Hand-over after the visit to a pool-equipment distributor

They want a solar robotic pool skimmer: a craft that floats on a private pool, drives itself about and collects what lies on the surface before it sinks. Their customers are tired of the hand net. Plan for 20,000 a year.

What they ask for:
- Packed size sets the limits: 650 mm long, 530 mm wide, 180 mm high, and 5.5 kg ready to use.
- It holds 1 kg of soaked leaves and insects, at least 3 litres, and keeps particles down to 0.3 mm.
- The owner empties it by hand, without tools, with a pull under 100 N. The catch must stay in place when the craft meets a wall.
- Rating: 11.1 V, 8 W cruising, 3.5 hours without sun. In good sun it should work an eight-hour day without being plugged in.
- It also charges from the distributor's stock adapter: 19 V, 1 A, barrel plug 5.5 x 2.1 mm.
- It notices walls, turns on the spot and gets out of corners. Contact must not scrape the housing along the tiles.
- It survives 150 N at a bow corner against a wall, and a 140 N jerk on its carrying grip.
- A 12 mm test finger must not reach any fast-turning part.
- Electrical parts are sealed to IP67. It lives in chlorinated water and full sun, where surfaces go from 20 to 65 °C.
- Motors and sensors can be changed without opening the sealed electronics.

The maker is a general producer of outdoor appliances. It has plastics and rubber moulding, thermoforming, die casting, sheet metal, stamping, machining, welding, cutting of soft goods and electronics assembly, in house or at regular suppliers.

**Design reasoning**

Sizes are in mm. x runs to port, y aft, and z up from the keels.

**What the water and the owner ask**

The craft must float with a surface opening at a steady depth, so trim matters as much as strength. The load cases are 150 N on a bow corner, 140 N on the grip, a jammed intake, and heat on the deck. Soaked leaves weigh almost nothing under water. The 1 kg counts mainly when the craft is lifted.

**Shape of the craft**

1. **Two pontoons with an open channel.** A single hull with a central well is the alternative. A 242 wide basket in a 530 wide hull leaves 144 each side, so it has two side hulls anyway, but a closed stern. Water could then leave only downward. The open channel lets it pass through mesh in the floor, sides and back.

2. **Flooded pontoons filled with closed-cell foam.** Sealed pontoons would float higher, but each has a seam along its whole length, and one crack would sink a side. With foam, the seams need only screws. The estimated water line is at z 87, to be tank-tested. The starboard foam has a larger cut-out, which offsets the roller drive on the port side.

3. **Solar deck over everything.** The 10 W panel is 369 long and 233 wide at the front. ASA suits the deck and hulls because it stands sunlight better than ABS. The deck expands more than the panel: about 80 x 10⁻⁶ x 45 K x 219 = 0.8 at a corner. A rigid bond would load the cells, so the panel lies on a polyurethane band 2.5 thick, which shears about 30 %.

**Getting leaves in and keeping them**

4. **Paddle roller over a submerged lip.** A bare lip is simpler, but leaves float out when the craft reverses. The lip is at z 62, about 25 under water. The 60 diameter roller turns on an axle at z 94 and dips about 23.

5. **Roller drive.** Lifting a 0.2 kg wet clump at 30 radius takes 0.06 N m. The gearmotor gives 0.15 N m at 80 rpm. Through 17 and 21 teeth that becomes 0.185 N m at 65 rpm. At the motor's 0.4 N m peak the tooth force is 0.4 / 0.017 = 24 N. Root stress is 24 / (6 x 2 x 0.30) = 7 MPa, low for acetal. A bush behind the shaft seal takes the pinion's overhang off the gearbox.

6. **Motor in the hull, roller in the basket.** A motor on the basket would need a cable or contacts that part in water. Here the gears mesh as the basket slides home, and no cable crosses a moving joint.

7. **Basket out through the bow.** Below the lip it holds 236 x 187 x 52 = 2.3 litres. Behind the roller, up to the rim, there are 236 x 139 x 41 = 1.3 more, so 3.6 in all. The mesh openings are 0.2. Two stainless leaf springs hook over the back rim. The estimated release pull is 57 N wet and 86 N dry.

**Driving, turning and touching walls**

8. **Two fixed thrusters, 220 apart.** One propeller with a rudder can't turn a craft that stands against a wall. At an estimated 2.2 l/s through a 57 duct, the jet runs at 0.86 m/s and gives 2.2 x 0.86 = 1.9 N. It carries 0.8 W, or 4 mN m at 2,000 rpm. The motor's 15 mN m leaves the rest for propeller and bush losses.

9. **Wet rotors.** A dry motor needs a running seal at 2,000 rpm. Potting the stator and letting water into the bore removes that seal. The bushes run in water.

10. **Finger gaps.** The largest circle that passes the inlet vanes is 10.4; the outlet grille's widest gap is 8.3. Both stop a 12 shank, but a test finger's tip tapers, and the blades start about 8 behind the vanes' front.

11. **Idler wheels at the corners.** Ultrasonic pairs on both bow corners see the wall. If they fail, 66 diameter wheels stand 22 ahead of the noses, and rollers stand 8 outside the fins. Along a straight wall the hull still rubs: at y -190 the line from wheel to roller is at x 216.5, the hull's side at about 218.5. The wheels must move more than 3 outboard. With 150 N at mid-hub, the 4 mm wheel pin sees 75 x 12.75 = 956 N mm, or 152 MPa, below annealed 316's 205 MPa. The fork's wing passes knocks to both hull halves.

**Keeping electronics dry and changeable**

12. **One box, high in the middle.** Its floor is at z 106, 19 above the water. Twenty screws hold the lid; those along the sides are 40 apart. The 2.5 silicone cord lies in a 1.9 groove and is squeezed 24 %.

13. **Supply.** Three 18650 cells give 11.1 x 2.6 = 28.9 Wh, or 3.6 hours at 8 W. Panel and adapter share a charger that watches the pack's temperature. It is wired to the pack's rail, so the panel stops driving the craft while the pack is too hot to charge. Each hour of such a pause loses 0.65 x 11.1 = 7.2 Wh of sun, and a long one would miss the eight-hour day. A power path that feeds the motors first isn't in the model yet. With it, the hot panel's 0.65 A would meet most of the 8 / 11.1 = 0.72 A for cruising, and the pack would add only 0.07 A.

14. **Leads.** Seven leads leave through a potted well and part at sealed couplings on the lid. Thruster, sensor, roller, panel and lamp couplings have different codings. Spare length in the deck's leads lets it be held above the hull while they are mated.

**Carrying it**

15. **Grip through the deck's bow.** The slot is 244 x 33. The strip ahead of it is about 30 wide and 3 thick. The craft hangs bow up from it, so the pull runs forward, across the strip's width. Taken as a simple beam, 140 x 244 / 4 over 450 mm³ gives 19 MPa, under half of ASA's strength at 20 °C. The sum has to be repeated with its lower strength at 65 °C.

**How the pieces are made**

- Injection moulding makes nearly all the plastic pieces, since 20,000 a year repays the moulds. Most drawn faces have 0.6 to 1° of draft.
- Each pontoon divides into a side shell and an inner hull, so that both draw sideways and their screws enter from the channel.
- Ducts, guards, propellers and wheel forks are glass-filled PP. Wheels, gears and roller bushes are acetal.
- Basket and roller segments are PP. Mesh is die cut and heat-sealed to the basket.
- The roller shaft is 316 hexagon bar with turned ends. The latches are stamped from spring strip.
- Gasket, sensor sleeves and socket cap are moulded silicone.
- Motors, panel, battery, seals, transducers, couplings, pins and screws are bought.

**Order of assembly**

1. Screw the latches to the centre frame.
2. Build thrusters, roller drive and fin tips as units.
3. Fit guide plate, wheel fork, lower nose piece, wheel, upper nose piece and thruster to each inner hull, and the roller drive to the port one. Add the foam and close it with the side shell.
4. Screw both pontoons to the frame.
5. Fill, close and leak-test the box, then screw it to the frame.
6. Bond panel, lamp, strip and lenses to the deck; add sensors and grip liner.
7. Hold the deck over the hull, mate the couplings and screw it down from below.
8. Seal the mesh into the basket, fit the roller and slide the basket home.

For service, the basket comes out first and gives access to the channel. Lifting the deck reaches the couplings. A motor then comes out once its pontoon's side shell and foam are off. The roller motor's pinion is taken off first, from the channel.

**Check against the brief**

| Target | Verdict |
|---|---|
| 650 x 530 x 180 | Met: 586 x 478 x 163 over wheels and rollers |
| 5.5 kg | To be weighed; estimate 4.8 kg |
| 1 kg of soaked debris, 3 litres | Volume met: 3.6 litres, heaped to the rim behind the roller; carrying to be tested |
| Particles of 0.3 | Met at the mesh: 0.2 openings |
| Pull under 100 N, stays in at a wall | To be tested; estimate 86 N dry. The springs hold 57 N wet; the share of a 150 N knock that basket, catch and water put on them has to be worked out |
| 11.1 V, 8 W, 3.5 hours | Voltage met; run time to be tested: 3.6 hours on a new pack's full capacity leaves almost no margin. Cells of 3.4 Ah would give 4.7 |
| Eight-hour sunny day | To be tested; 64 Wh less the pack leaves 35 Wh for the panel, or 4.9 hours of full sun without a pause |
| 19 V adapter, 5.5 x 2.1 plug | Plug met; charging to be tested |
| Sees walls, turns on the spot, no scraping | No scraping: missed until the wheels move outboard. The rest to be tested in a pool |
| 150 N at the bow | To be tested; the pin holds, the fork and hull posts need proof |
| 140 N on the grip | To be tested; 19 MPa in the strip |
| 12 mm finger | Not shown: the tip's reach through the 10.4 gap must be drawn against the blades, and the vanes set closer if it touches |
| IP67 | To be tested on every box, motor and sensor |
| Sun, chlorinated water, 20 to 65 °C | To be tested by exposure |
| Motors and sensors changed with the box closed | Met: couplings are outside |
| 20,000 a year | Moulding suits it; assembly time and cost are still to be calculated |

These weak spots remain:
- About 0.5 kg of stones puts the basket's rim awash.
- Thrust astern is only about two thirds of thrust ahead.
- Charging pauses when the pack passes 45 °C, which can happen on the hottest still days. This stays open until the charger has a power path.
- The lid takes twenty screws, because fewer would let the cord relax between them as the plastic creeps.
- The socket cap has no tether and can be lost; it needs one.

design.py (build123d, millimetres) builds the pieces and their assembly, and ends with product, the parts list, where each made piece names the folder of its shop programs. Its other words: bodies: what moves as one, the first standing still; joins: how the copies of a body hold; joints: a tree, each at 0 in the pose drawn; holds_by: the pair that keeps a setting, or hand, or load; loose: taken away before the rest moves; stops: copies that meet at the end of a range; couples: gears, screws, belts and cables; cables: drawn only; order: each copy with the way it comes from, and how far; show: about six seconds of the product at work; comes_out: pulls right out; bends: pressed aside as the other moves; yearly: how many are made in a year; spec: the ratings, loads, sizes and flows of such a product; drives: what moves each axis; tools: tool points with their payload; balances: it walks, flies, swims or balances. Part 1 of 3:

FILE: design.py
import functools
import math

from build123d import *

# Solar pool skimmer. x to port, y aft, z up from the keels. Handed pieces are drawn for port and mirrored.

PORT, AFT, UP = Vector(1, 0, 0), Vector(0, 1, 0), Vector(0, 0, 1)
WALL, THIN, DECK_WALL = 2.5, 2, 3  # housings; noses, fin tips and small housings; the deck
DRAFT, FINE_DRAFT = 1, 0.6  # walls; ribs and deep bores
SEAM = 0.3  # gap between neighbouring covers
SCREW_D, SCREW_L, SCREW_LONG, PILOT, CLEAR, BOSS = 2.9, 9.5, 13, 2.3, 3.4, 6.5  # thread-forming screws
SOCKET = 7  # takes a boss of the mating piece

# Deck, crowned along its length and falling toward its sides
CROWN_R, CROWN_Y, CROWN_Z = 3400, 50, 163
DECK_EDGE = [(-231, 157, 0), (-150, 156, 1.5), (-50, 150, 4.5), (50, 139, 5), (150, 119, 4.5), (230, 97, 2.5), (286, 79, 0.5)]  # y, half width, fall toward the edge
DECK_BOW, DECK_STERN = DECK_EDGE[0][0], 308
SKIRT_Z, BROW_Z, BLOCK_X = 137, 145, 107  # lower edges of the skirt and of the bow; inner side of a sensor block
PANEL_EDGE = [(-132, 117), (-40, 117), (70, 109), (150, 96), (223, 80)]  # y, half width
PANEL_STERN, PANEL_CORNER, PANEL_SUNK, PANEL_BEVEL = 238, 7, 3.5, 1.4
PANEL_T, PANEL_GAP = 2, 0.8  # the panel, and the air under it
RECESS = PANEL_SUNK + PANEL_T + PANEL_GAP
BED_T, BED_W, BED_INSET, GUTTER = 2.5, 12, 5, 2  # the panel's elastic bond, which shears 30 % from 20 to 65 C; the gutter each side of it
BED_FLOOR = PANEL_SUNK + PANEL_T + BED_T
DRAINS, DRAIN = [(96, -121), (58, 219)], (15, 3)  # slots at the lowest corners of the bond's groove
SLOT_Y, SLOT_L, SLOT_W, SLOT_BEVEL = -181.5, 244, 33, 2.5  # handle slot
COLLAR_Z, SLOT_KEY = 148, (100, 2)  # where the deck's collar meets the liner; length and height of the liner's key in it
STRIP_Y, STRIP_L, STRIP_W, STRIP_H, STRIP_R = 6, 166, 14, 3.5, 5
LENS_AT, LENS_D = [(-50, 264), (-24, 267), (24, 267), (50, 264)], 4.4
LENS_SEAT, LENS_FOOT = 151, 140.5
PANEL_LEAD, JUNCTION_D, JUNCTION_H = (-34, -58), 16, 4  # the potted junction under the panel
LAMP_LEAD, LEAD_HOLE = (0, -45), 10  # passes the plug of the LED bar
DECK_SCREWS = [(s * x, y) for x, y in ((118, -143), (108, -45), (80, 100), (38, 290)) for s in (-1, 1)]
LINER_SCREWS, LINER_SEAT = [(x, -216) for x in (-85, 0, 85)] + [(x, -152) for x in (-70, 70)], 140
DECK_RIBS = (-105, -45, 130, 190)

# Pontoon rows: y; shoulder x; waist x, z; beam x, z; keel x, z
PONTOON = [
    (-215, 179, 185, 129, 218, 68, 180, 9, 140),
    (-175, 179, 185, 129, 218, 68, 180, 9, 140),
    (-130, 177, 182, 124, 218, 68, 177, 5, 140),
    (-40, 171, 174, 117, 216, 66, 168, 0, 134),
    (40, 163, 163, 110, 208, 62, 159, 0, 131),
    (120, 150, 148, 102, 196, 57, 148, 0, 90),
    (180, 136, 134, 96, 184, 53, 136, 0, 74),
    (240, 119, 116, 91, 166, 48, 119, 1, 74),
    (295, 98, 96, 88, 138, 45, 102, 3, 73),
]
HULL_TOP, PARTING_STEP, KEEL_LAND_Y = 130, (80, 92), 40
NOSE_SEAM_Y, NOSE_LEAN = -175, 13  # the seam at z = 0, and its lean
NOSE_TIP, NOSE_TOP, NOTCH_Z = (179, -256, 104), 130, 77
SCOOP = [(150, -193, 132), (165, -189, 130), (180, -186, 127), (195, -186, 124), (215, -188, 121)]  # x, y of its wall, z of its floor
SCOOP_R = 13
OPENING = [(-39, 115), (177, 93), (189, 133), (-38, 133)]  # y, z of the side opening's corners
LINER_FLANGE, LINER_BACK = 4.5, [(147, -50), (133, 70), (111, 176)]  # x, y of the arc of its back wall
TRANSOM_Y, TRANSOM_LEAN = 262, 10
FIN_AT, FIN_TURN, FIN_END = (193, 198), 15, 231  # aft end of the fin's seam, the seam's angle, the tip's x
FIN = [(-44, -17, 172, 29, 83), (-22, -8, 135, 36, 74), (-11, -4, 116, 38.5, 66), (0, 0, 100, 40, 60), (18, 6, 80, 41.2, 57), (44, 14, 52, 42.5, 55)]  # out from the seam; aft and fore edge; bottom, top
FIN_SCREWS = [(203, 150, 50), (210, 124, 50)]
SHELL_SCREWS = [(190, -116, 36), (162, -112, 121), (182, 25, 36), (152, 150, 16), (126, 214, 82), (98, 245, 94)]  # where the halves meet
WELL = 7  # bore of a screw well at its floor
FRAME_LUGS = (-145, -55, 135, 225)  # y
TUNNEL_X, TUNNEL = 70, [(65, -15), (200, 72), (210, 72), (226, 44), (226, -15)]  # y, z of the thruster's tunnel, which is open to the channel and below
TUNNEL_END, TUNNEL_DRAFT = [(180, 10), (205, 90)], 3  # y, z of the edge at which its roof and back wall end; the keel runs on as a skeg
CONE_SCREWS, CAP_SCREWS, ARM_SCREWS = [(170, -189, 116)], [(178, -168, 32), (178, -172, 56)], [(178.5, -187, 92), (178.5, -169, 92)]
CAP_SHELVES, CONE_SHELF, SHELF_T = [(26, 144.6, 201), (62, 142.6, 216)], (110, 142.6, 203.4), 1.1  # z, and the room between the hull's halves there
PLATE_X, PLATE_SCREWS = 139.7, [(146, -150, 44), (146, -150, 92)]  # back of the guide plate; its screws
PLATE = [(-179, 25), (-126, 15), (-126, 108), (-198, 108)]  # y, z
PLATE_FOOT, FOOT_L, FOOT_H = (-170, 18.5), 23, 10
FLOAT = [(-162, 112), (-45, 109), (80, 96), (90, 112), (240, 112)]  # y and top of the foam
FLOAT_TRIM = 60  # by which the starboard float's bay is longer: it offsets the roller drive's weight
FLOAT_GAP, THRUSTER_ROOM = 0.8, (144, 200)  # x, y of the corner of the room that the foam leaves the thruster

# Wheels
WHEEL_AT, WHEEL_D, WHEEL_H, WHEEL_RIBS, WHEEL_TURN = (180, -245, 92), 66, 21, 6, 29
FIN_ROLLER_AT, FIN_ROLLER_D, FIN_ROLLER_H = (222, 183, 48), 34, 5
WHEEL_PIN, ROLLER_PIN, PIN_PLAY, END_PLAY = (4, 30), (3, 12), 0.2, 0.5
PRONG, ARM_WEB, NOSE_TAB = 3.5, 3, 1.8
PIN_FLOOR = 1 - PRONG - END_PLAY - WHEEL_H / 2  # of the wheel pin's blind hole, from the wheel's centre
WING_X, WING_Y, WING_SEAT = 34, (55.5, 79.5), 4.5  # the arm's wing from the wheel's centre, and its depth in each pocket

# Sensors; a bezel's face is its z = 0
SENSOR_AT, SENSOR_TOE, EYE_PITCH, BEZEL_H, EYE_D, SLEEVE_D = (133.5, -234.5, 137.5), 10, 18.5, 21, 14, 16.6
BEZEL_L, BEZEL_WALL, BEZEL_SCREW, EYE_L, EYE_PINS, SENSOR_BOARD_Z, SENSOR_LEAD_X = 21, 1.6, 28, 9, 5, -11.2, 13
BEZEL_TAB, CUP_D, CUP_H = (12, 4), 6.4, 5  # the bezel's tab; a cup in which a lead is potted

# Basket
BASKET_X, BASKET_Y, BASKET_R, BASKET_Z, LIP_Z, RIM_Z = 121, (-135, 58), 10, 7, 62, 103
BAY_W, BAY_Y = 112, -149  # the box on its front
HANDLE_Y, HANDLE_Z = (-184, -170), (107, 121)  # the bar that it is pulled and carried by, 26 ahead of the blades
SHIELD_X, SHIELD_Y = 132.6, -142  # the wings that close the gaps to the guide plates, ahead of the gears
STOP_Y, STOP_Z = BASKET_Y[0] + BASKET_R, 70.5  # its lugs meet the noses of the rails beside the gears
RUNNER_W, RUNNER_H, RUNNER_END, RAIL_PLAY, RAIL_SINK = 6, 2.8, 42, 0.6, 0.2
RUNNER_LEAD, RUNNER_DROP = 6, 1.5  # the lead-in on top of a runner's aft end
WINDOW, WINDOW_PITCH, WINDOW_Z, MESH_T, MESH_LAP = 46, 53, (21, 53), 0.3, 4
LATCH_X, LATCH_W, LATCH_T, LATCH_R, LATCH_Z = 92, 16, 0.61, 3, 108
LATCH_TAIL, LATCH_L, LATCH_TIP, LATCH_SCREW, LATCH_PEG = 26, 40, 11, -20, -8  # lengths of tail, leaf and ramp; its holes, from the first bend
LATCH_DIP, LATCH_RAMP, LATCH_FREE, LATCH_PRESS = 12, 35, 9, 0.2  # the pair draws the basket home and holds it there

# Roller and its drive
ROLLER_AT, ROLLER_D, BLADES, SEGMENT_L, SEGMENTS = (-114, 94), 60, 6, 72, 3
SHAFT_AF, SHAFT_ENDS, JOURNAL, BUSH_IN, BUSH_FLANGE, SPIGOT_L = 6.35, (-125.5, 132), 10, 110.3, 1.5, 4
SHAFT_TIP, HEX_PLAY = 5.6, 0.2  # where its lead-in starts; play of what it carries
CLIP_D, CLIP_T, CLIP_GROOVE = 4, 0.7, 0.9  # DIN 6799
MODULE, GEAR_TEETH, PINION_TEETH, GEAR_W, BACKLASH, MESH_ANGLE = 2, 21, 17, 6, 0.3, -14
CENTRE_PLAY, GEAR_RIM, GUARD_Y = 0.3, 2.2, -48  # the pair runs from 0.6 closer to 0.9 further apart; the wall that closes its pocket aft
GEAR_RECESS, PINION_L, PINION_CLIP = 1.8, 7, (3.2, 7, 0.6)  # groove, outside and thickness of the pinion's DIN 6799 clip
DRIVE_PIN, DRIVE_PIN_Z = (2, 12), 5.25  # ISO 2338 cross pin, from the pinion's face
GEAR_X = BASKET_X + END_PLAY + BUSH_FLANGE
MESH_WAY = Vector(0, math.cos(math.radians(MESH_ANGLE)), math.sin(math.radians(MESH_ANGLE)))
MOTOR_AT = Vector(144, *ROLLER_AT) + MESH_WAY * (MODULE * (GEAR_TEETH + PINION_TEETH) / 2 + CENTRE_PLAY)  # the gearbox's face
MOTOR_D, MOTOR_L, MOTOR_HOLES, MOTOR_SHAFT = 25, 54, 17, 4  # 25GA-370 gearmotor
FLANGE_T, FLANGE_D, FLANGE_PILOT, FLANGE_EARS, EAR_R, CAN_L = 3.5, 40, 35.6, 25, 4, 61
O_RING, LIP_SEAL, SEAL_DEPTH = (31, 2), (4, 8, 3), 13
DRIVE_BUSH = (4.05, 5.5, 4)  # behind the seal: it takes the pinion's overhang off the gearbox
BUSH_FLOOR = LIP_SEAL[2] + DRIVE_BUSH[2] - SEAL_DEPTH

# Thrusters
THRUSTER_AT, STATOR_D, STATOR_L, STATOR_HOLES, MAGNET_D, MAGNET_L = (110, 228, 40), 30, 36, 11.5, 14, 20
DUCT_D, DUCT_L, HOOD_L, SPIDER_T, DUCT_TAB, DUCT_SCREWS, GUARD_SCREW = 57, 44, 20, 3, 40, (10, 26), 35
PROP_D, PROP_PITCH, PROP_BLADES, PROP_T, HUB_D, HUB_L, PROP_Z, PROP_SHAFT, SHAFT_FLAT = 54, 38, 3, 1.8, 11, 13, 8, 4, 3.5
VANES, VANE_T = 12, 1.6
BUSH_OD, BUSH_L, BUSH_RIM, BUSH_T = 5.5, 4, 9.5, 0.75

FRAME_TOP, FRAME_BOW, FRAME_WINDOW, FRAME_STERN, FRAME_RIB = HULL_TOP + WALL, -152, -72, 296, 10
BRACE_Y, FORK_H = -52, 7
BOX_X, BOX_Y, BOX_Z, BOX_R, BOX_RIM, BOX_FLANGE = 58.5, (-32, 276), 106, 9, 137, 4.5
BOX_FLOOR, LID_TOP = BOX_Z + WALL, BOX_RIM + WALL
CORD, GROOVE_W, GROOVE_H = 2.5, 3.2, 1.9  # silicone of 40 Shore A
LID_ROWS, LID_END_X, LID_RIB = range(-18, 263, 40), 25, (1.6, 4)  # close enough to keep the cord squeezed by 15 % after the lid has crept
LID_SCREWS = [(s * x, y) for x, y in [(BOX_X + 6.5, y) for y in LID_ROWS] + [(LID_END_X, BOX_Y[0] - 6.5), (LID_END_X, BOX_Y[1] + 6.5)] for s in (-1, 1)]
BOX_SCREWS = [(s * (BOX_X + 9), y) for y in (2, 242) for s in (-1, 1)]
CELL_D, CELL_L, BATTERY_Y, PAD_T, PAD_FREE, CLAMP_X, CLAMP_W = 19, 70, 10, 2.7, 4, 36, 24
CLAMP_Z = BOX_FLOOR + PAD_T + CELL_D
CABLE_D, ENTRY_Y, ENTRY_PITCH, ENTRIES, POT_L, POT_W, POT_H = 3.5, 212, 11, 7, 80, 12, 7
CORE_D, CORES = 1.1, (3, 4, 2, 2, 2, 4, 3)  # the sheaths end in the potting; so many cores go on from each entry to its plug
PLUG_PITCH = (2, 2, 2, 1.5, 2.5, 2, 2)  # JST PH, but ZH for the light bar and XH for the roller, so that no two-pole plug fits a neighbour's socket
COUPLING_D, COUPLING_L, COUPLING_Y, COUPLING_Z = 9, 50, 142, 147
LEAD_FORKS = [(133, -110, 0), (-133, -110, 0), (136, -72, 90), (77, 165, 0), (-77, 165, 0)]  # x, y, turn
BOARD_T, MAIN_AT, MAIN_SIZE, MAIN_HOLES = 1.6, (0, 142, BOX_FLOOR + 8.5), (100, 116), (45, 38)
LAMPS_AT, LAMPS_SIZE, LAMPS_HOLES = (0, 262, 130), (108, 18), (38, -2)
SENSOR_SIZE, PACK_PLUG = (35, 16.5), 43.5
BUTTON_AT, JACK_AT, SEAL_T = (-22, BOX_Y[1], 119), (22, BOX_Y[1], 119), 0.6
BUZZER_AT, VENT_D = (22, 20), 4  # on the main board; the hole in the lid above it


def slope(degrees):
    return math.tan(math.radians(degrees))


def between(rows, at):
    """The row at that place, on curves through the rows that never overshoot them."""
    rates = [[(v - u) / (b[0] - a[0]) for u, v in zip(a, b)] for a, b in zip(rows, rows[1:])]
    ways = [rates[0], *([2 * p * q / (p + q) if p * q > 0 else 0 for p, q in zip(a, b)] for a, b in zip(rates, rates[1:])), rates[-1]]
    k = max([0] + [i for i, row in enumerate(rows[:-1]) if row[0] <= at])
    h = rows[k + 1][0] - rows[k][0]
    t = (at - rows[k][0]) / h
    return [(1 + 2 * t) * (1 - t) ** 2 * a + t * (1 - t) ** 2 * h * p + t * t * (3 - 2 * t) * b + t * t * (t - 1) * h * q for a, b, p, q in zip(rows[k], rows[k + 1], ways[k], ways[k + 1])]


def steps(first, last, count):
    return [first + (last - first) * k / (count - 1) for k in range(count)]


def fair(points):
    """A fair curve inside a polygon, from its first corner to its last."""
    spans = len(points) - 3
    return Edge.make_bspline(points, [0] * 3 + list(range(spans + 1)) + [spans] * 3, 3)


def lines(*points):
    return [Edge.make_line(a, b) for a, b in zip(points, points[1:])]


def moved_in(frames, wall, along, closed=False):
    """Frames of corners in parallel planes, a wall further in; the wall grows where the skin slopes along the loft."""
    out = []
    for i, frame in enumerate(frames):
        before, after, n, moved = frames[max(i - 1, 0)], frames[min(i + 1, len(frames) - 1)], len(frame), []
        for j, p in enumerate(frame):
            sides = [along.cross(frame[(k + 1) % n] - frame[k]).normalized() for k in (j - 1, j) if closed or 0 <= k < n - 1]
            inward = (sides[0] + sides[-1]).normalized()
            run = after[j] - before[j]
            moved.append(p + inward * wall * math.hypot(1, run.dot(inward) / run.dot(along)) / math.sqrt(inward.dot(sides[0])))
        out.append(moved)
    return out


def spun(profile, at=(0, 0, 0), way=UP):
    """A profile of (radius, length) turned about the line from at along way."""
    return Plane(at, z_dir=way) * Solid.revolve(Face(Wire.make_polygon([(r, 0, z) for r, z in profile])), 360, Axis.Z)


def rod(at, way, length, d, draft=0):
    """A round of diameter d at its start, which grows along way by the draft."""
    return spun([(0, 0), (d / 2, 0), (d / 2 + length * slope(draft), length), (0, length)], at, way)


def boss(at, way, length, d=BOSS):
    """A screw boss from its tip toward its root, with lead-ins on pilot and rim."""
    lean = length * slope(FINE_DRAFT)
    return spun([(PILOT / 2 + 0.35, 0), (d / 2 - 0.3, 0), (d / 2, 0.3), (d / 2 + lean, length), (PILOT / 2 - lean, length), (PILOT / 2, 0.6)], at, way)


def both_sides(points):
    return [(side * x, *rest) for x, *rest in points for side in (-1, 1)]


def behind(plane, reach=700):
    """All that lies behind a plane."""
    return Solid.make_box(2 * reach, 2 * reach, reach, Plane(plane.from_local_coords((-reach, -reach, -reach)), plane.x_dir, plane.z_dir))


def crown_z(y, down=0):
    return CROWN_Z - CROWN_R + math.sqrt((CROWN_R - down) ** 2 - (y - CROWN_Y) ** 2)


@functools.cache
def under_crown(down=0):
    """All that lies under the deck's crown, lowered by down; across the deck it falls by the fourth power."""
    sections = []
    for y in steps(DECK_BOW - 20, DECK_STERN + 20, 9):
        _, half, fall = between(DECK_EDGE, min(max(y, DECK_BOW), DECK_EDGE[-1][0]))
        top = [Vector(k * 0.6 * half, y, crown_z(y, down) - (-1) ** k * fall * 1.2 ** 4) for k in range(-2, 3)]
        sections.append(Wire([Edge.make_bezier(*top), *lines(top[-1], Vector(top[-1].X, y, 100), Vector(top[0].X, y, 100), top[0])]))
    return Solid.make_loft(sections)


def inner_x(y):
    return between(PONTOON, y)[-1]


def deck_x(y):
    return between(DECK_EDGE, y)[1]


def outer_corners(y):
    """The pontoon's outer side from the deck's edge over shoulder, waist and beam to the keel."""
    _, shoulder, waist, waist_z, beam, beam_z, keel, keel_z, _ = between(PONTOON, y)
    edge, top = deck_x(y) + SEAM, crown_z(y) - between(DECK_EDGE, y)[2]
    corners = [(edge, top - 0.5), (edge + 0.4 * (shoulder - edge), top - 3), (shoulder - 2, top - 10), (shoulder + 1, top - 19), (waist, (top - 19 + waist_z) / 2), (waist + 2, waist_z - 2),
               (beam - 9, waist_z - 15), (beam + 1.5, beam_z + 8), (beam + 1, beam_z - 24), (keel + 0.45 * (beam - keel), keel_z + 3), (keel, keel_z)]
    return [Vector(x, y, z) for x, z in corners]


def inner_corners(y):
    """The pontoon's inner side from the keel round the bilge."""
    *_, keel, keel_z, inner = between(PONTOON, y)
    corners = [(keel, keel_z), ((keel + inner) / 2, 1.3 * keel_z + 1), (inner, 1.8 * keel_z + 5), (inner, keel_z + 24), (inner, keel_z + 44), (inner, 100), (inner, 145)]
    return [Vector(x, y, z) for x, z in corners]


STATIONS = steps(PONTOON[0][0], PONTOON[-1][0], 24)


def parting_corners(y, out=0):
    """Where side shell and inner hull meet: up from the keel, then in to the deck's edge."""
    keel, edge = between(PONTOON, y)[6] + out, deck_x(y) + SEAM + out
    return [Vector(keel, y, PARTING_STEP[0]), Vector(edge, y, PARTING_STEP[1])]


def inboard(out):
    """All on the channel's side of the joint between side shell and inner hull, moved out by so much."""
    sections = []
    for y in STATIONS:
        low, high = parting_corners(y, out)
        sections.append(Wire.make_polygon([(low.X, y, -30), low, high, (high.X, y, 190), (30, y, 190), (30, y, -30)]))
    return Solid.make_loft(sections)


@functools.cache
def flank(wall=0):
    """The outer half of the pontoon; with a wall, the room in it."""
    frames, sections = moved_in([outer_corners(y) for y in STATIONS], wall, AFT), []
    for y, frame in zip(STATIONS, frames):
        ends = [frame[0] - PORT * 2 * wall, frame[-1] - PORT * 2 * wall]
        sections.append(Wire([fair([ends[0], *frame[1:-1], ends[1]]), *lines(ends[1], *parting_corners(y, -2 * wall), ends[0])]))
    return Solid.make_loft(sections)


@functools.cache
def bilge(wall=0):
    """The inner half of the pontoon; with a wall, the room in it."""
    frames, sections = moved_in([inner_corners(y) for y in STATIONS], wall, AFT), []
    for y, frame in zip(STATIONS, frames):
        keel, top, (low, high) = frame[0] + PORT * 2 * wall, frame[-1] + UP * wall, parting_corners(y, 2 * wall)
        sections.append(Wire([fair([keel, *frame[1:-1], top]), *lines(top, Vector(high.X, y, top.Z), high, low, keel)]))
    return Solid.make_loft(sections)


def nose_seam(aft=0, draft=0):
    """The seam between pontoon and nose, facing forward."""
    return Plane((NOSE_TIP[0], NOSE_SEAM_Y + aft, 0), z_dir=(slope(draft), -1, -slope(NOSE_LEAN)))


def transom(wall=0, draft=3):
    return Plane((between(PONTOON, TRANSOM_Y)[6], TRANSOM_Y - wall, 0), z_dir=(slope(draft), 1, -slope(TRANSOM_LEAN)))


def scoop(wall=0):
    """The hollow that ends the shoulder above the nose."""
    sections, r = [], SCOOP_R + wall
    for x, y, z in (between(SCOOP, x) for x in steps(SCOOP[0][0], SCOOP[-1][0], 6)):
        y, z = y + 1.1 * wall, z - 1.1 * wall
        a, b, bend = Vector(x, y, z + r), Vector(x, y - r, z), r * (1 - math.sqrt(0.5))
        sections.append(Wire([Edge.make_three_point_arc(a, (x, y - bend, z + bend), b), *lines(b, Vector(x, -230, z), Vector(x, -230, 175), Vector(x, y, 175), a)]))
    return Solid.make_loft(sections)


def opening(wall=0):
    """The long opening under the shoulder, drafted toward the outside."""
    with BuildPart() as tunnel:
        for x, grow in ((90, wall - 1.2), (220, wall + 0.8)):
            with BuildSketch(Plane.YZ.offset(x)) as mouth:
                Polygon(*OPENING, align=None)
                offset(amount=grow, kind=Kind.INTERSECTION)
                fillet(mouth.vertices(), 2 + wall)
        loft(ruled=True)
    return tunnel.part


FIN_OUT = Vector(math.cos(math.radians(FIN_TURN)), math.sin(math.radians(FIN_TURN)), 0)
FIN_FORE = FIN_OUT.cross(UP)


def fin_seam(out=0):
    return Plane(Vector(*FIN_AT, 0) + FIN_OUT * out, z_dir=FIN_OUT)


@functools.cache
def fin(wall=0):
    """The swept fin from inside the pontoon to its tip."""
    frames = []
    for out, aft, fore, low, high in (between(FIN, u) for u in steps(FIN[0][0], FIN[-1][0], 9)):
        mid, edge = (low + high) / 2, 0.3 * (high - low)
        corners = [(aft, mid), (aft, high - 2), (aft + 5, high), (0.5 * fore, high + 2), (fore - 10, high), (fore, mid + edge), (fore, mid), (fore, mid - edge), (fore - 10, low), (0.5 * fore, low - 0.5), (aft + 5, low), (aft, low + 2)]
        frames.append([Vector(*FIN_AT, z) + FIN_OUT * out + FIN_FORE * v for v, z in corners])
    frames = moved_in(frames, wall, FIN_OUT, closed=True)
    whole = Solid.make_loft([Wire([fair(f[:7]), fair(f[6:] + f[:1])]) for f in frames])
    return whole & behind(Plane((FIN_END - wall, 160, 0), z_dir=(1, 0.04, 0)))


@functools.cache
def nose(wall=0):
    """The whole ogive nose; with a wall, the room in it."""
    outer, inner = outer_corners(NOSE_SEAM_Y), inner_corners(NOSE_SEAM_Y)
    over = [Vector(x, NOSE_SEAM_Y, NOSE_TOP - down) for x, down in ((inner[-1].X, 8), (152, 0), (163, 0), (174, 0), (188, 4))]
    ring = over[2:] + outer[6:] + inner[1:-1] + over[:2]
    ring = moved_in([ring, [p + AFT for p in ring]], wall, AFT, closed=True)[0]
    tip, sections = Vector(NOSE_TIP) + AFT * 1.2 * wall, []
    for t in (-0.08, 0.06, 0.2, 0.34, 0.48, 0.61, 0.73, 0.83, 0.91, 0.96, 0.985, 0.996):
        full = (1 - max(t, 0) ** 1.9) ** 0.54 * (1 - 0.05 * t)
        f = [Vector(tip.X + (p.X - tip.X) * full, tip.Y + (NOSE_SEAM_Y - slope(NOSE_LEAN) * p.Z - tip.Y) * (1 - t), tip.Z + (p.Z - tip.Z) * full) for p in ring]
        sections.append(Wire([fair(f[:8]), fair(f[7:] + f[:1])]))
    return Solid.make_loft(sections)


def bowed_outline(edge, stern, corner, z, grow):
    """A plan with bowed sides and stern and a straight bow; grow(y) moves it outward."""
    bow, end = edge[0][0] - grow(edge[0][0]), edge[-1][0] + grow(edge[-1][0])
    side = [Vector(between(edge, y)[1] + grow(y), at, z) for y, at in zip(steps(edge[0][0], edge[-1][0], 9), steps(bow, end, 9))]
    other = [Vector(-p.X, p.Y, z) for p in side[::-1]]
    plan = Face(Wire([Edge.make_spline(side, parameters=list(range(9))), Edge.make_three_point_arc(side[-1], (0, stern + grow(stern), z), other[0]), Edge.make_spline(other, parameters=list(range(9))), Edge.make_line(other[-1], side[0])]))
    return plan.fillet_2d(corner, plan.vertices()).outer_wire()


@functools.cache
def deck_plan(wall=0):
    """The deck's outline as a drafted prism."""
    return Solid.make_loft([bowed_outline(DECK_EDGE, DECK_STERN, 4 - wall, z, lambda y: -wall - SEAM - (z - 150) * slope(DRAFT)) for z in (SKIRT_Z - wall, 170)], ruled=True)


def panel_plan(grow=0):
    return Solid.make_loft([bowed_outline(PANEL_EDGE, PANEL_STERN, PANEL_CORNER, z, lambda y: grow) for z in (140, 170)], ruled=True)


def panel_bevel(grow=0):
    """The chamfered rim round the panel."""
    def foot(y):
        _, half, fall = between(DECK_EDGE, y)
        return crown_z(y, PANEL_SUNK) - fall * (between(PANEL_EDGE, y)[1] / half) ** 4

    return Solid.make_loft([bowed_outline(PANEL_EDGE, PANEL_STERN, PANEL_CORNER + grow / 2 + 1, z, lambda y: grow + 1 + (z - foot(y)) * PANEL_BEVEL) for z in (145, 165)], ruled=True)


# ---------------------------------------------------------------- Pontoons

@functools.cache
def shell_body(wall=0):
    """Flank and fin root, less the scoop; with a wall, the room in them."""
    with BuildPart() as body:
        add(flank(wall))
        add(fin(wall) & behind(fin_seam(-wall)))
        add(behind(transom(wall)), mode=Mode.INTERSECT)
        add(scoop(wall), mode=Mode.SUBTRACT)
        for at in map(Vector, FIN_SCREWS):  # sockets for the fin tip's bosses
            add(rod(at - PORT * wall, PORT, 12, SOCKET + 1.6 * wall, DRAFT * (-1 if wall else 1)), mode=Mode.SUBTRACT)
    return body.part


def outlet():
    """The opening in the transom round duct and guard."""
    with BuildPart() as way:
        with BuildSketch(Plane((THRUSTER_AT[0], TRANSOM_Y - 3.5, THRUSTER_AT[2]), -PORT, AFT)):
            r, ear = DUCT_D / 2 + 3.6, GUARD_SCREW + 5
            touch = math.acos(r / ear)
            Circle(r)
            Polygon((0, 0), (r * math.sin(touch), r * math.cos(touch)), (0, ear), (-r * math.sin(touch), r * math.cos(touch)), align=None)
        extrude(amount=40)
    return way.part


def keel_land(side):
    """A small flat on the keel, outboard (1) or inboard (-1) of the joint, that takes the gate."""
    ends = [Vector(between(PONTOON, y)[6] + 0.1 * side, y, 0) for y in (KEEL_LAND_Y - 9, KEEL_LAND_Y + 9)]
    return Solid.extrude(Face(Wire.make_polygon([*ends, *[p + PORT * 1.6 * side for p in ends[::-1]]])), UP)


def wing_pocket(side, wall):
    """The frame that takes one end of the wheel arm's wing, outboard (1) or inboard (-1)."""
    x, y, z = WHEEL_AT
    mouth = Plane((x + side * (WING_X - WING_SEAT), y + sum(WING_Y) / 2, z - WHEEL_H / 2 - END_PLAY - PRONG / 2), AFT, PORT * side)
    long, high = WING_Y[1] - WING_Y[0] + 0.5, PRONG - 0.1
    with BuildPart() as pocket:
        with BuildSketch(mouth):
            Rectangle(long + 2 * wall, high + 2 * wall)
            Rectangle(long, high, mode=Mode.SUBTRACT)
        extrude(amount=9.7, taper=-FINE_DRAFT)
    return pocket.part


@functools.cache
def make_side_shell_port():
    with BuildPart() as room:
        add(shell_body(WALL))
        add([wing_pocket(1, 1.5), *[boss(at, PORT, 30) for at in SHELL_SCREWS]], mode=Mode.SUBTRACT)
    with BuildPart() as shell:
        add(shell_body())
        add(behind(nose_seam(0, FINE_DRAFT)), mode=Mode.INTERSECT)
        add([room.part, opening()], mode=Mode.SUBTRACT)
        add(keel_land(1))
        add([rod(Vector(at) + PORT, -PORT, 5, CLEAR) for at in FIN_SCREWS], mode=Mode.SUBTRACT)
        add(outlet(), mode=Mode.SUBTRACT)
    return shell.part


def make_side_shell_starboard():
    return mirror(make_side_shell_port(), Plane.YZ)


def liner_depth(wall=0):
    """All outboard of the side liner's back, or of a wall on it."""
    arc = [(x + wall, y) for x, y in LINER_BACK]
    with BuildPart() as depth:
        with BuildSketch(Plane.XY.offset(LIP_Z)):
            with BuildLine():
                ThreePointArc(*arc)
                Polyline(arc[-1], (arc[-1][0], TRANSOM_Y), (FIN_END, TRANSOM_Y), (FIN_END, arc[0][1]), arc[0])
            make_face()
        extrude(amount=CROWN_Z - LIP_Z)
    return depth.part


@functools.cache
def make_side_liner_port():
    with BuildPart() as liner:  # the closed pocket that the fingers grip in the side opening
        add(opening(LINER_FLANGE) - flank(WALL + THIN))
        add(opening(THIN))
        add(flank(WALL), mode=Mode.INTERSECT)
        add(liner_depth(), mode=Mode.INTERSECT)
        add(opening(0.1) & liner_depth(THIN), mode=Mode.SUBTRACT)
    return liner.part


def make_side_liner_starboard():
    return mirror(make_side_liner_port(), Plane.YZ)


@functools.cache
def channel():
    """The water between the pontoons, up to the middle of the inner hull's wall."""
    sections = []
    for frame in moved_in([inner_corners(y) for y in STATIONS], WALL / 2, AFT):
        keel, top = frame[0], frame[-1]
        sections.append(Wire([fair(frame), *lines(top, Vector(40, top.Y, top.Z), Vector(40, top.Y, -20), Vector(keel.X, top.Y, -20), keel)]))
    return Solid.make_loft(sections)


def tunnel(wall=0):
    """The thruster's way to open water: a ramp from the keel up to the duct. Astern, the jet leaves forward along it."""
    with BuildPart() as way:
        with BuildSketch(Plane.YZ.offset(TUNNEL_X)):
            Polygon(*TUNNEL[::-1], align=None)
            if wall:
                offset(amount=wall, kind=Kind.INTERSECTION)
        extrude(amount=100, taper=TUNNEL_DRAFT)
    return way.part


def tunnel_casing():
    """The tunnel with its roof, back wall and skeg."""
    (_, skeg), (_, top) = TUNNEL_END
    with BuildPart() as casing:
        with BuildSketch(Plane.YZ.offset(TUNNEL_X)):
            Polygon((KEEL_LAND_Y, -30), (TRANSOM_Y, -30), (TRANSOM_Y, skeg), *TUNNEL_END, (KEEL_LAND_Y, top), align=None)
        extrude(amount=100, taper=FINE_DRAFT)
        add(tunnel(WALL), mode=Mode.INTERSECT)
    return casing.part


def duct_posts():
    x, y, z = THRUSTER_AT
    return [(x - WALL / 2 - 0.2 + along * slope(FINE_DRAFT), y + along, z + DUCT_TAB) for along in DUCT_SCREWS]


def hull_posts():
    """Tips of the cored posts that carry wheel arm, noses and duct."""
    return [Vector(at) for at in CONE_SCREWS + CAP_SCREWS + ARM_SCREWS + duct_posts()]


def hull_cores(grow=0):
    """The steel that cores wells, posts and sockets from the channel."""
    reach = lambda at: at[0] - inner_x(at[1]) + 12
    wells = [rod(Vector(at) - PORT * (WALL - grow), -PORT, reach(at), WELL + 2 * grow, FINE_DRAFT) for at in SHELL_SCREWS]
    posts = [rod(at - PORT * (9 - grow), -PORT, reach(tuple(at)), 3.6 + 2 * grow, FINE_DRAFT) for at in hull_posts()]
    sockets = [rod(Vector(at) + PORT * grow, -PORT, 10, SOCKET + 2 * grow, DRAFT) for at in PLATE_SCREWS]
    return wells + posts + sockets


def lug_at(y):
    return Vector(round(inner_x(y)) + 7, y, HULL_TOP)


def motor_ears():
    """The three screws of the roller drive, across its axis."""
    return [(FLANGE_EARS * math.cos(math.radians(a)), FLANGE_EARS * math.sin(math.radians(a))) for a in (90, 210, 330)]


@functools.cache
def inner_hull():
    """What both inner hulls have."""
    groove = (LIP_Z - RAIL_SINK, LIP_Z + RUNNER_H + RAIL_PLAY)
    with BuildPart() as rails:  # the basket's groove with a flared mouth, whose nose stops the basket
        bow, end = STOP_Y, RUNNER_END + 1.5
        with BuildSketch(Plane.YZ.offset(BASKET_X + RAIL_PLAY)) as mouth:
            Polygon((bow, groove[0] - 4), (bow + 10, groove[0] - THIN), (end + THIN, groove[0] - THIN), (end + THIN, groove[1] + THIN), (bow + 10, groove[1] + THIN), (bow, groove[1] + 4),
                    (bow, groove[1] + 2), (bow + 10, groove[1]), (end, groove[1]), (end, groove[0]), (bow + 10, groove[0]), (bow, groove[0] - 2), align=None)
        extrude(amount=22, taper=-FINE_DRAFT)
        add(channel(), mode=Mode.INTERSECT)
    with BuildPart() as inside:
        for at in map(Vector, SHELL_SCREWS):  # wells, each with a socket for the shell's boss
            add(rod(at + PORT * THIN, -PORT, at.X - inner_x(at.Y) + 8, WELL + 3.4, FINE_DRAFT))
        for at in hull_posts():
            add(rod(at, -PORT, at.X - inner_x(at.Y) + 3, BOSS + 0.5, FINE_DRAFT))
        for at in map(Vector, PLATE_SCREWS):
            add(rod(at + PORT * WALL, -PORT, 10, SOCKET + 4, DRAFT))
        add(wing_pocket(-1, 1.8))
        for y in FRAME_LUGS:  # lugs under the centre frame
            with BuildSketch(Plane.YZ.offset(lug_at(y).X + BOSS / 2)):
                with Locations((y, HULL_TOP - 2.5)):
                    RectangleRounded(BOSS, 14, 1.5)
            extrude(amount=-16, taper=-DRAFT)
        add(channel(), mode=Mode.SUBTRACT)
    with BuildPart() as hull:
        add(bilge())
        add(behind(transom(0, -3)), mode=Mode.INTERSECT)
        add(behind(nose_seam(0, -FINE_DRAFT)), mode=Mode.INTERSECT)
        add((bilge(WALL) & behind(transom(WALL, -3))) - tunnel_casing(), mode=Mode.SUBTRACT)
        add([*inside.solids(), *rails.solids(), keel_land(-1)])
        add(behind(Plane.XY.offset(HULL_TOP)), mode=Mode.INTERSECT)
        add(tunnel() & inboard(-WALL), mode=Mode.SUBTRACT)
        add(hull_cores() + [outlet()], mode=Mode.SUBTRACT)
        for at in map(Vector, SHELL_SCREWS):
            add(spun([(0, -4), (CLEAR / 2, -4), (CLEAR / 2, 0), (SOCKET / 2, 0), (SOCKET / 2 + 0.4, 3), (0, 3)], at, PORT), mode=Mode.SUBTRACT)
        add([rod(at + PORT, -PORT, 11, PILOT) for at in hull_posts()], mode=Mode.SUBTRACT)
        add([rod(Vector(at) - PORT, PORT, 5, CLEAR) for at in PLATE_SCREWS], mode=Mode.SUBTRACT)
        add([rod(lug_at(y) + UP, -UP, 12, PILOT) for y in FRAME_LUGS], mode=Mode.SUBTRACT)
    return hull.part


def motor_spot_face():
    return rod(MOTOR_AT - PORT * FLANGE_T, PORT, 4, 2 * FLANGE_EARS + 10, 10)


@functools.cache
def make_inner_hull_port():
    seat, rail = MOTOR_AT - PORT * FLANGE_T, LIP_Z + RUNNER_H + RAIL_PLAY + THIN / 2
    with BuildPart() as guard:  # stands on the upper rail and keeps floating dirt from the gears
        with BuildSketch(Plane.YZ.offset(BASKET_X + RAIL_PLAY + 0.2)):
            with Locations((GUARD_Y, rail)):
                Rectangle(1.6, RIM_Z - rail, align=(Align.CENTER, Align.MIN))
        extrude(amount=22, taper=-FINE_DRAFT)
        add(channel(), mode=Mode.INTERSECT)
    with BuildPart() as hull:  # with the seat of the roller drive
        add([inner_hull(), guard.part])
        with BuildSketch(Plane.YZ.offset(GEAR_X + GEAR_W + 3)):  # the upper rail makes way for the pinion
            with Locations((MOTOR_AT.Y, rail)):
                Rectangle(26, 2 * THIN)
        extrude(amount=-12, taper=-DRAFT, mode=Mode.SUBTRACT)
        add(motor_spot_face(), mode=Mode.SUBTRACT)
        add([rod(seat + (0, *ear), -PORT, 7.5, BOSS + 0.3, -DRAFT) for ear in motor_ears()])
        add([rod(seat + (1, *ear), -PORT, 10, PILOT) for ear in motor_ears()], mode=Mode.SUBTRACT)
        add(rod(seat + PORT, -PORT, 10, FLANGE_PILOT + 0.4), mode=Mode.SUBTRACT)
    return hull.part


def make_inner_hull_starboard():
    return mirror(inner_hull(), Plane.YZ)


def thruster_room(grow=0):
    """What the foam leaves free for the tunnel, the thruster and its lead."""
    x, y = THRUSTER_ROOM[0] + grow, THRUSTER_ROOM[1] - grow
    back = [(between(PONTOON, at)[6] + 1.5 + grow, at) for at in (TUNNEL[0][0], 110)]
    with BuildPart() as room:
        add([tunnel(WALL + FLOAT_GAP + grow), behind(Plane((x, y, 0), z_dir=(slope(TUNNEL_DRAFT), -1, 0)))])
        with BuildSketch(Plane.XY.offset(-30)):
            Polygon((30, back[0][1]), *back, (x, 150), (x, DECK_STERN), (30, DECK_STERN), align=None)
        extrude(amount=CROWN_Z + 30, mode=Mode.INTERSECT)
    return room.part


@functools.cache
def foam(trim=0):
    """Closed-cell foam that fills the flooded pontoon round the side liner and the thruster, threaded on the screw wells."""
    gap = WALL + FLOAT_GAP
    outer, inner = (moved_in([corners(y) for y in STATIONS], gap, AFT) for corners in (outer_corners, inner_corners))
    sections = []
    for out, inn in list(zip(outer, inner))[2:22]:
        top = [Vector(out[0].X + 8, out[0].Y, out[0].Z + 10), Vector(inn[-1].X, out[0].Y, out[0].Z + 10)]
        sections.append(Wire([fair([top[0], *out[1:]]), fair([out[-1], *inn[1:-1], top[1]]), *lines(top[1], top[0])]))
    with BuildPart() as block:
        with BuildSketch(Plane.YZ.offset(60)) as side:
            Polygon((FLOAT[0][0], -10), (FLOAT[-1][0], -10), *FLOAT[::-1], align=None)
            fillet(side.vertices(), 5)
        extrude(amount=170)
        add(Solid.make_loft(sections), mode=Mode.INTERSECT)
        with BuildSketch(Plane.YZ.offset(60)):
            with Locations(*[at[1:] for at in SHELL_SCREWS]):
                Circle(WELL / 2 + 2.8)
            with Locations(min(SHELL_SCREWS, key=lambda at: at[2])[1:]):  # the lowest well lies in a slot
                Rectangle(WELL + 5.6, 30, align=(Align.CENTER, Align.MAX))
        extrude(amount=170, mode=Mode.SUBTRACT)
        add([rod(Vector(at) + PORT * 7, -PORT, 15, SOCKET + 7, 2) for at in PLATE_SCREWS], mode=Mode.SUBTRACT)
        add([thruster_room(), opening(LINER_FLANGE + FLOAT_GAP) & liner_depth(-FLOAT_GAP)], mode=Mode.SUBTRACT)
        with BuildSketch(Plane.YZ.offset(60)):  # the roller drive's bay, which starboard has too
            with Locations((MOTOR_AT.Y + 5 + trim / 2, MOTOR_AT.Z + 18)):
                RectangleRounded(70 + trim, 80, 14)
        extrude(amount=170, mode=Mode.SUBTRACT)
    return block.part


def make_float_port():
    return foam()


def make_float_starboard():
    return mirror(foam(FLOAT_TRIM), Plane.YZ)


def nose_tab(screws, low, high):
    """The web that holds a nose piece on the inner hull's posts."""
    x, end = screws[0][0], max(y for _, y, _ in screws) + 5
    with BuildPart() as tab:
        with BuildSketch(Plane((x + NOSE_TAB / 2, end, (low + high) / 2), PORT, -AFT)):
            Rectangle(NOSE_TAB - 0.15, high - low)
        extrude(amount=end - NOSE_TIP[1], taper=-FINE_DRAFT)
    return tab.part


def nose_shelf(screws, z, inner, outer):
    """A web across a nose piece, and its tongue, which takes side knocks between the hull's halves."""
    root, end = NOSE_SEAM_Y - slope(NOSE_LEAN) * z - 2, screws[0][1] + 4
    with BuildPart() as shelf:
        with BuildSketch(Plane((NOSE_TIP[0], end, z), PORT, -AFT)):
            Rectangle(90, SHELF_T)
        extrude(amount=end - NOSE_TIP[1], taper=-FINE_DRAFT)
    with BuildPart() as tongue:
        with BuildSketch(Plane.XY.offset(z)):
            lead_in = (end - root) * slope(8)
            Polygon((inner, root), (outer, root), (outer - lead_in, end + 1), (inner + lead_in, end + 1), align=None)
        extrude(amount=3, both=True)
        add(shelf.part, mode=Mode.INTERSECT)
    return shelf.part, tongue.part


def nose_split(side):
    """The rim of the upper (1) or lower (-1) nose piece, facing into it; the seam opens toward the tip by the draft"""
    y = NOSE_SEAM_Y - slope(NOSE_LEAN) * NOSE_TIP[2]
    return Plane((0, y, NOSE_TIP[2] + side * SEAM / 3), z_dir=(0, slope(FINE_DRAFT), side))


def wheel_notch():
    return rod((*WHEEL_AT[:2], NOTCH_Z), UP - AFT * slope(3), 40, WHEEL_D + 7)


def nose_piece(screws, low, high, shelves):
    shelves = [nose_shelf(screws, *sizes) for sizes in shelves]
    with BuildPart() as room:
        add(nose(THIN))
        add([nose_tab(screws, low, high), *[web for web, _ in shelves]], mode=Mode.SUBTRACT)
    with BuildPart() as piece:
        add(nose())
        add(behind(nose_seam(-SEAM)), mode=Mode.SUBTRACT)
        add(room.part, mode=Mode.SUBTRACT)
        add([nose_tab(screws, low, high) & behind(nose_seam(-2)), *[tongue for _, tongue in shelves]])
        add([rod(Vector(at) - PORT * 2, PORT, 6, CLEAR) for at in screws], mode=Mode.SUBTRACT)
    return piece.part


@functools.cache
def make_nose_cone_port():
    with BuildPart() as cone:
        add(nose_piece(CONE_SCREWS, CONE_SHELF[0], CONE_SCREWS[0][2] + 5, [CONE_SHELF]))  # the shelf also keeps the wheel's pin down
        add(behind(nose_split(1)), mode=Mode.SUBTRACT)
    return cone.part


def make_nose_cone_starboard():
    return mirror(make_nose_cone_port(), Plane.YZ)


@functools.cache
def make_nose_cap_port():
    with BuildPart() as cap:
        add(nose_piece(CAP_SCREWS, CAP_SHELVES[0][0], CAP_SHELVES[1][0], CAP_SHELVES))
        add([behind(nose_split(-1)), wheel_notch()], mode=Mode.SUBTRACT)
    return cap.part


def make_nose_cap_starboard():
    return mirror(make_nose_cap_port(), Plane.YZ)


@functools.cache
def make_fin_tip_port():
    x, y, z = FIN_ROLLER_AT
    slot = FIN_ROLLER_H + 2 * END_PLAY
    with BuildPart() as room:
        add(fin(THIN))
        add([boss(at, PORT, 32) for at in FIN_SCREWS], mode=Mode.SUBTRACT)
        for side in (-1, 1):  # pads round the roller's pin
            with BuildSketch(Plane.YZ.offset(x - 4)):
                with Locations((y, z + side * (slot / 2 + 4.1))):
                    Rectangle(7, 8)
            extrude(amount=16, taper=-FINE_DRAFT, mode=Mode.SUBTRACT)
    with BuildPart() as pocket:  # for the roller, drafted toward the tip
        with BuildSketch(Plane.YZ.offset(FIN_END)):
            with Locations((y, z)):
                Rectangle(2 * FIN_ROLLER_D, slot + 0.05)
        extrude(amount=-FIN_ROLLER_D, taper=FINE_DRAFT)
        with BuildSketch(Plane.XY.offset(z)):
            SlotCenterPoint((x + 10, y), (x, y), FIN_ROLLER_D + 3)
        extrude(amount=slot, both=True, mode=Mode.INTERSECT)
    with BuildPart() as tip:
        add(fin())
        add(behind(fin_seam(SEAM)), mode=Mode.SUBTRACT)
        add(room.part, mode=Mode.SUBTRACT)
        add([boss(at, PORT, 32) & behind(fin_seam(2)) for at in FIN_SCREWS])
        add(pocket.part, mode=Mode.SUBTRACT)
        add(rod((x, y, z + ROLLER_PIN[1] / 2), -UP, 16, ROLLER_PIN[0] - 0.05), mode=Mode.SUBTRACT)
    return tip.part


def make_fin_tip_starboard():
    return mirror(make_fin_tip_port(), Plane.YZ)


def plate_cheek(wall=0):
    """The rounded cheek that turns the water toward the basket."""
    with BuildPart() as cheek:
        for rise, inset in ((-1, 3.5), (3.6, 6), (5.6, 12), (6.4, 21)):
            with BuildSketch(Plane.YZ.offset(PLATE_X - rise + wall)) as ring:
                Polygon(*PLATE, align=None)
                offset(amount=-inset - 0.7 * wall * (rise < 6), kind=Kind.INTERSECTION)
                fillet(ring.vertices(), 23 - 0.85 * inset - wall / 2)
        loft()
    return cheek.part


@functools.cache
def make_guide_plate_port():
    with BuildPart() as plate:
        with BuildSketch(Plane.YZ.offset(PLATE_X)) as back:
            Polygon(*PLATE, align=None)
            fillet(back.vertices(), 3)
        extrude(amount=-THIN)
        add(plate_cheek() & behind(Plane.YZ.offset(PLATE_X)))
        add(plate_cheek(THIN).cut(*[boss(at, -PORT, 14) for at in PLATE_SCREWS]), mode=Mode.SUBTRACT)
        add([boss(at, -PORT, 14) - behind(Plane.YZ.offset(PLATE_X - 1)) for at in PLATE_SCREWS])
        with BuildSketch(Plane.YZ.offset(PLATE_X)):  # the hollow foot
            with Locations(PLATE_FOOT):
                RectangleRounded(FOOT_L, FOOT_H, 1.5, rotation=-9)
        extrude(amount=-4.5, taper=DRAFT)
        with BuildSketch(Plane.YZ.offset(PLATE_X - THIN + 0.4)):
            with Locations(PLATE_FOOT):
                Rectangle(FOOT_L - 3.4, FOOT_H - 3.4, rotation=-9)
        extrude(amount=-6, taper=-DRAFT, mode=Mode.SUBTRACT)
    return plate.part


def make_guide_plate_starboard():
    return mirror(make_guide_plate_port(), Plane.YZ)


# ---------------------------------------------------------------- Wheels

def make_guide_wheel():
    r, h, bore = WHEEL_D / 2, WHEEL_H / 2, (WHEEL_PIN[0] + PIN_PLAY) / 2
    with BuildPart() as wheel:
        with BuildSketch(Plane.XZ):  # crowned rim, middle web and hub
            with BuildLine():
                ThreePointArc((r - 1, -h), (r + 0.2, 0), (r - 1, h))
                half = [(r - 2.6, h), (r - 2.9, 1), (4.2, 1), (3.9, h), (bore + 0.5, h), (bore + h * slope(FINE_DRAFT), h - 0.4)]
                Polyline((r - 1, h), *half, (bore, 0), *[(x, -z) for x, z in half[::-1]], (r - 1, -h))
            make_face()
        revolve(axis=Axis.Z)
        with BuildSketch():
            with PolarLocations(r / 2 + 0.75, WHEEL_RIBS):
                Rectangle(r - 5.5, 1.6)
        extrude(amount=h - 0.5, both=True, taper=DRAFT)
    return wheel.part

def make_wheel_arm():
    """The fork of a guide wheel, about the wheel's centre. Its wing passes a wall's knock to both halves of the hull."""
    gap, spine, tail = WHEEL_H / 2 + END_PLAY, WHEEL_D / 2 + 3, WING_Y[1] + WING_X * slope(FINE_DRAFT)
    holes = [y - WHEEL_AT[1] for _, y, _ in ARM_SCREWS]
    with BuildPart() as arm:
        with BuildSketch(Plane.YZ) as fork:
            Polygon((-6, gap), (spine, gap), (spine, -gap), (-6, -gap), (-6, -gap - PRONG), (tail, -gap - PRONG), (tail, -gap), (spine + PRONG, -gap), (spine + PRONG, gap + PRONG), (-6, gap + PRONG), align=None)
            fillet(fork.vertices().group_by(Axis.X)[1], 1.5)
            fillet(fork.vertices().group_by(Axis.X)[-2].sort_by(Axis.Y)[-1], 4)
        extrude(amount=WING_X + 1, both=True, taper=FINE_DRAFT)
        with BuildSketch():
            Circle(4.5)
            half = [(4.5, 0), (9, 24), (9, spine + 5), (WING_X - 6, WING_Y[0] - 0.1), (WING_X - 1, WING_Y[0]), (WING_X, WING_Y[0] + 1), (WING_X, WING_Y[1] - 1), (WING_X - 3, WING_Y[1] + 2)]
            Polygon(*half, *[(-x, y) for x, y in half[::-1]], align=None)
        extrude(amount=20, both=True, mode=Mode.INTERSECT)
        with BuildSketch(Plane.YZ):
            Polygon((spine + 1, -gap - 1), (WING_Y[1] - 1, -gap - 1), (WING_Y[1] - 1, -8), (holes[-1] + 5, -5), (holes[-1] + 5, 6), (spine + 1, gap), align=None)
            with Locations(*[(y, 0) for y in holes]):
                Circle(CLEAR / 2, mode=Mode.SUBTRACT)
        extrude(amount=ARM_WEB / 2, both=True)
        add(rod((0, 0, PIN_FLOOR), UP, WHEEL_PIN[1], WHEEL_PIN[0] + 0.1), mode=Mode.SUBTRACT)
    return arm.part


def make_fin_roller():
    r = FIN_ROLLER_D / 2
    with BuildPart() as roller:
        with BuildSketch(Plane.XZ):
            with Locations((r - 1.75, 0)):
                RectangleRounded(3.5, FIN_ROLLER_H, 1.5)
        revolve(axis=Axis.Z)
        Cylinder(3.5, FIN_ROLLER_H)
        with PolarLocations(r / 2, 6, start_angle=20):
            Box(r - 4, 2, 3)
        Hole((ROLLER_PIN[0] + PIN_PLAY) / 2)
    return roller.part


# ---------------------------------------------------------------- Deck

def sensor_plane(side):
    """A bezel's face: z looks forward and outward, y is up."""
    toe = math.radians(SENSOR_TOE)
    return Plane((side * SENSOR_AT[0], *SENSOR_AT[1:]), (math.cos(toe), side * math.sin(toe), 0), (side * math.sin(toe), -math.cos(toe), 0))


def sensor_seat(side):
    return sensor_plane(side).from_local_coords((0, BEZEL_WALL - BEZEL_H / 2, -BEZEL_SCREW))


def deck_notches():
    """The bow's raised edge between the sensor blocks, and an arch for each bezel."""
    with BuildPart() as notches:
        with BuildSketch(Plane.XZ.offset(-DECK_BOW - 4)):
            Polygon((-BLOCK_X - 1, SKIRT_Z - 19), (BLOCK_X + 1, SKIRT_Z - 19), (BLOCK_X - 0.5, BROW_Z), (0.5 - BLOCK_X, BROW_Z), align=None)
        extrude(amount=12)
        for side in (-1, 1):
            with BuildSketch(sensor_plane(side).offset(3)):
                SlotOverall(EYE_PITCH + BEZEL_H + 2 * SEAM, BEZEL_H + 2 * SEAM)
            extrude(amount=-16)
    return notches.part


def slot_mouth(grow=0):
    """The handle slot with its chamfered lip, which follows the crown."""
    lean = math.degrees(math.asin((CROWN_Y - SLOT_Y) / CROWN_R))
    lip = Plane((0, SLOT_Y, crown_z(SLOT_Y) - SLOT_BEVEL), PORT, UP.rotate(Axis.X, lean))
    with BuildPart() as mouth:
        for plane, wide in ((Plane((0, SLOT_Y, BROW_Z - 4)), -0.4), (lip, 0), (lip.offset(2 * SLOT_BEVEL), 2 * SLOT_BEVEL)):
            with BuildSketch(plane):
                SlotOverall(SLOT_L + 2 * (wide + grow), SLOT_W + 2 * (wide + grow))
        loft(ruled=True)
    return mouth.part


@functools.cache
def deck_room(wall=DECK_WALL):
    """The room under the deck, round the panel's recess and the handle's collar."""
    with BuildPart() as room:
        add(deck_plan(wall))
        add(under_crown(wall), mode=Mode.INTERSECT)
        middle = panel_plan(-BED_INSET - BED_W - GUTTER - wall) & under_crown(RECESS + wall)
        add(panel_bevel(2.1 * wall) - under_crown(BED_FLOOR + wall) - middle, mode=Mode.SUBTRACT)
        add(slot_mouth(wall) - behind(Plane.XY.offset(COLLAR_Z)), mode=Mode.SUBTRACT)
    return room.part


def bed_band(gutter=0):
    """The band round the panel's edge in which it is bonded."""
    return panel_plan(gutter - BED_INSET) - panel_plan(-BED_INSET - BED_W - gutter) - under_crown(BED_FLOOR)


def slot_key(play=0):
    """The liner's key in the aft wall of the deck's collar."""
    with BuildPart() as key:
        with BuildSketch(Plane.XY.offset(COLLAR_Z - 0.5)):
            with Locations((0, SLOT_Y + SLOT_W / 2 + 0.5)):
                Rectangle(SLOT_KEY[0] + 2 * play, 3 + 20 * play)
        extrude(amount=SLOT_KEY[1] + 0.3 + play, taper=DRAFT)
    return key.part


def deck_bosses():
    seats = [(*at, FRAME_TOP) for at in DECK_SCREWS] + [(*at, LINER_SEAT) for at in LINER_SCREWS]
    return [boss(at, UP, 30) for at in seats] + [boss(sensor_seat(side), UP, 30, BOSS + 0.7) for side in (-1, 1)]


def make_deck():
    with BuildPart() as room:
        add(deck_room())
        with BuildSketch(Plane.XY.offset(SKIRT_Z)):  # inner walls of the sensor blocks
            with Locations(*both_sides([(BLOCK_X + 0.8, DECK_BOW + 10)])):
                Rectangle(1.5, 18)
        extrude(amount=20, taper=-FINE_DRAFT, mode=Mode.SUBTRACT)
        for y in DECK_RIBS:  # ribs under the panel
            with BuildSketch(Plane.XY.offset(crown_z(y, RECESS + DECK_WALL) - 5)):
                with Locations(*both_sides([(deck_x(y) / 2 + 36, y + 12)])):
                    Rectangle(deck_x(y) - 60, 1.3)
            extrude(amount=16, taper=-FINE_DRAFT, mode=Mode.SUBTRACT)
        add([rod((*at, LENS_SEAT), UP, 6, LENS_D + 3.2, DRAFT) for at in LENS_AT], mode=Mode.SUBTRACT)
        add(deck_bosses(), mode=Mode.SUBTRACT)
    with BuildPart() as deck:
        add(deck_plan())
        add(under_crown(), mode=Mode.INTERSECT)
        fillet(deck.faces().sort_by(Axis.Z)[-1].edges(), 1)
        add(room.part, mode=Mode.SUBTRACT)
        add([b & behind(Plane.XY.offset(SKIRT_Z + 1)) for b in deck_bosses() if b.bounding_box().min.Z < SKIRT_Z])
        add([panel_bevel() - under_crown(PANEL_SUNK), panel_plan() - under_crown(RECESS), slot_mouth(), deck_notches()], mode=Mode.SUBTRACT)
        add([bed_band(GUTTER), slot_key(0.2)], mode=Mode.SUBTRACT)
        add([rod((*at, LENS_SEAT - 1), UP, 10, LENS_D + 0.1) for at in LENS_AT], mode=Mode.SUBTRACT)
        add([rod((*at, 150), UP, 10, d) for at, d in ((PANEL_LEAD, JUNCTION_D + 2), (LAMP_LEAD, LEAD_HOLE))], mode=Mode.SUBTRACT)
        with BuildSketch(Plane.XY.offset(BROW_Z)):
            with Locations(*both_sides(DRAINS)):
                SlotOverall(*DRAIN, rotation=90)
        extrude(amount=10, mode=Mode.SUBTRACT)
    return deck.part


def strip_plan(grow=0, draft=DRAFT):
    with BuildPart() as plan:
        with BuildSketch(Plane.XY.offset(CROWN_Z - RECESS - 4)):
            with Locations((0, STRIP_Y)):
                RectangleRounded(STRIP_W + 2 * grow, STRIP_L + 2 * grow, STRIP_R + grow)
        extrude(amount=14, taper=draft)
    return plan.part


def junction_foot():
    return Vector(*PANEL_LEAD, crown_z(PANEL_LEAD[1], RECESS - PANEL_GAP + JUNCTION_H))


def make_solar_panel():
    with BuildPart() as panel:
        add(panel_plan(-0.5))
        add(under_crown(PANEL_SUNK), mode=Mode.INTERSECT)
        add([under_crown(RECESS - PANEL_GAP), strip_plan(SEAM, 0)], mode=Mode.SUBTRACT)
        add(rod(junction_foot(), UP, JUNCTION_H + PANEL_T / 2, JUNCTION_D))
    return panel.part


def make_panel_bed():
    with BuildPart() as bed:  # takes up the deck's expansion
        add(bed_band())
        add(under_crown(RECESS - PANEL_GAP), mode=Mode.INTERSECT)
    return bed.part


def strip_body(wall=0):
    return strip_plan(-wall) & under_crown(PANEL_SUNK - STRIP_H + wall)


def make_light_strip():
    with BuildPart() as strip:
        add(strip_body())
        fillet(strip.faces().sort_by(Axis.Z)[-1].edges(), 1)
        add([strip_body(THIN), under_crown(RECESS)], mode=Mode.SUBTRACT)
    return strip.part


def make_led_bar():
    with BuildPart() as bar:
        with Locations((0, STRIP_Y, CROWN_Z)):
            Box(8, STRIP_L - 14, 20)
        add(under_crown(RECESS - 2.5), mode=Mode.INTERSECT)
        add(under_crown(RECESS), mode=Mode.SUBTRACT)
    return bar.part


def make_indicator_lens():
    top, foot = crown_z(LENS_AT[0][1]) - LENS_SEAT, LENS_FOOT - LENS_SEAT
    with BuildPart() as lens:  # a light pipe with a collar under the deck
        with BuildSketch(Plane.XZ):
            Polygon((0, foot), (1.7, foot), (1.9, -1.5), (3.2, -1.5), (3.2, 0), (LENS_D / 2, 0), (LENS_D / 2 - 0.05, top - 0.3), (LENS_D / 2 - 0.4, top + 0.1), (0, top + 0.1), align=None)
        revolve(axis=Axis.Z)
    return lens.part


def make_handle_liner():
    top = BROW_Z - 0.2
    with BuildPart() as liner:
        with BuildSketch(Plane.XY.offset(top)):
            with Locations((0, (DECK_BOW + 1 + FRAME_BOW + 8) / 2)):
                RectangleRounded(2 * BLOCK_X - 4, FRAME_BOW + 7 - DECK_BOW, 3)
            with Locations((0, SLOT_Y)):
                SlotOverall(SLOT_L + 10, SLOT_W + 10)
        extrude(amount=-3)
        with BuildSketch(Plane.XY.offset(top - 3)):  # the grip's lower collar
            with Locations((0, SLOT_Y)):
                SlotOverall(SLOT_L + 5, SLOT_W + 5)
        extrude(amount=-6, taper=DRAFT)
        with BuildSketch(Plane.XY.offset(top)):  # its upper collar, under the deck's
            with Locations((0, SLOT_Y)):
                SlotOverall(SLOT_L + 5, SLOT_W + 5)
        extrude(amount=COLLAR_Z - 0.2 - top, taper=DRAFT)
        add([slot_key(), *[rod((*at, LINER_SEAT - WALL), UP, 5, SOCKET + 4, DRAFT) for at in LINER_SCREWS]])
        with BuildSketch(Plane.XY.offset(COLLAR_Z + SLOT_KEY[1])):
            with Locations((0, SLOT_Y)):
                SlotOverall(SLOT_L, SLOT_W)
        extrude(amount=-15, taper=DRAFT, mode=Mode.SUBTRACT)
        for at in LINER_SCREWS:
            add(spun([(0, -4), (CLEAR / 2, -4), (CLEAR / 2, 0), (SOCKET / 2, 0), (SOCKET / 2 + 0.2, 6), (0, 6)], (*at, LINER_SEAT)), mode=Mode.SUBTRACT)
    return liner.part
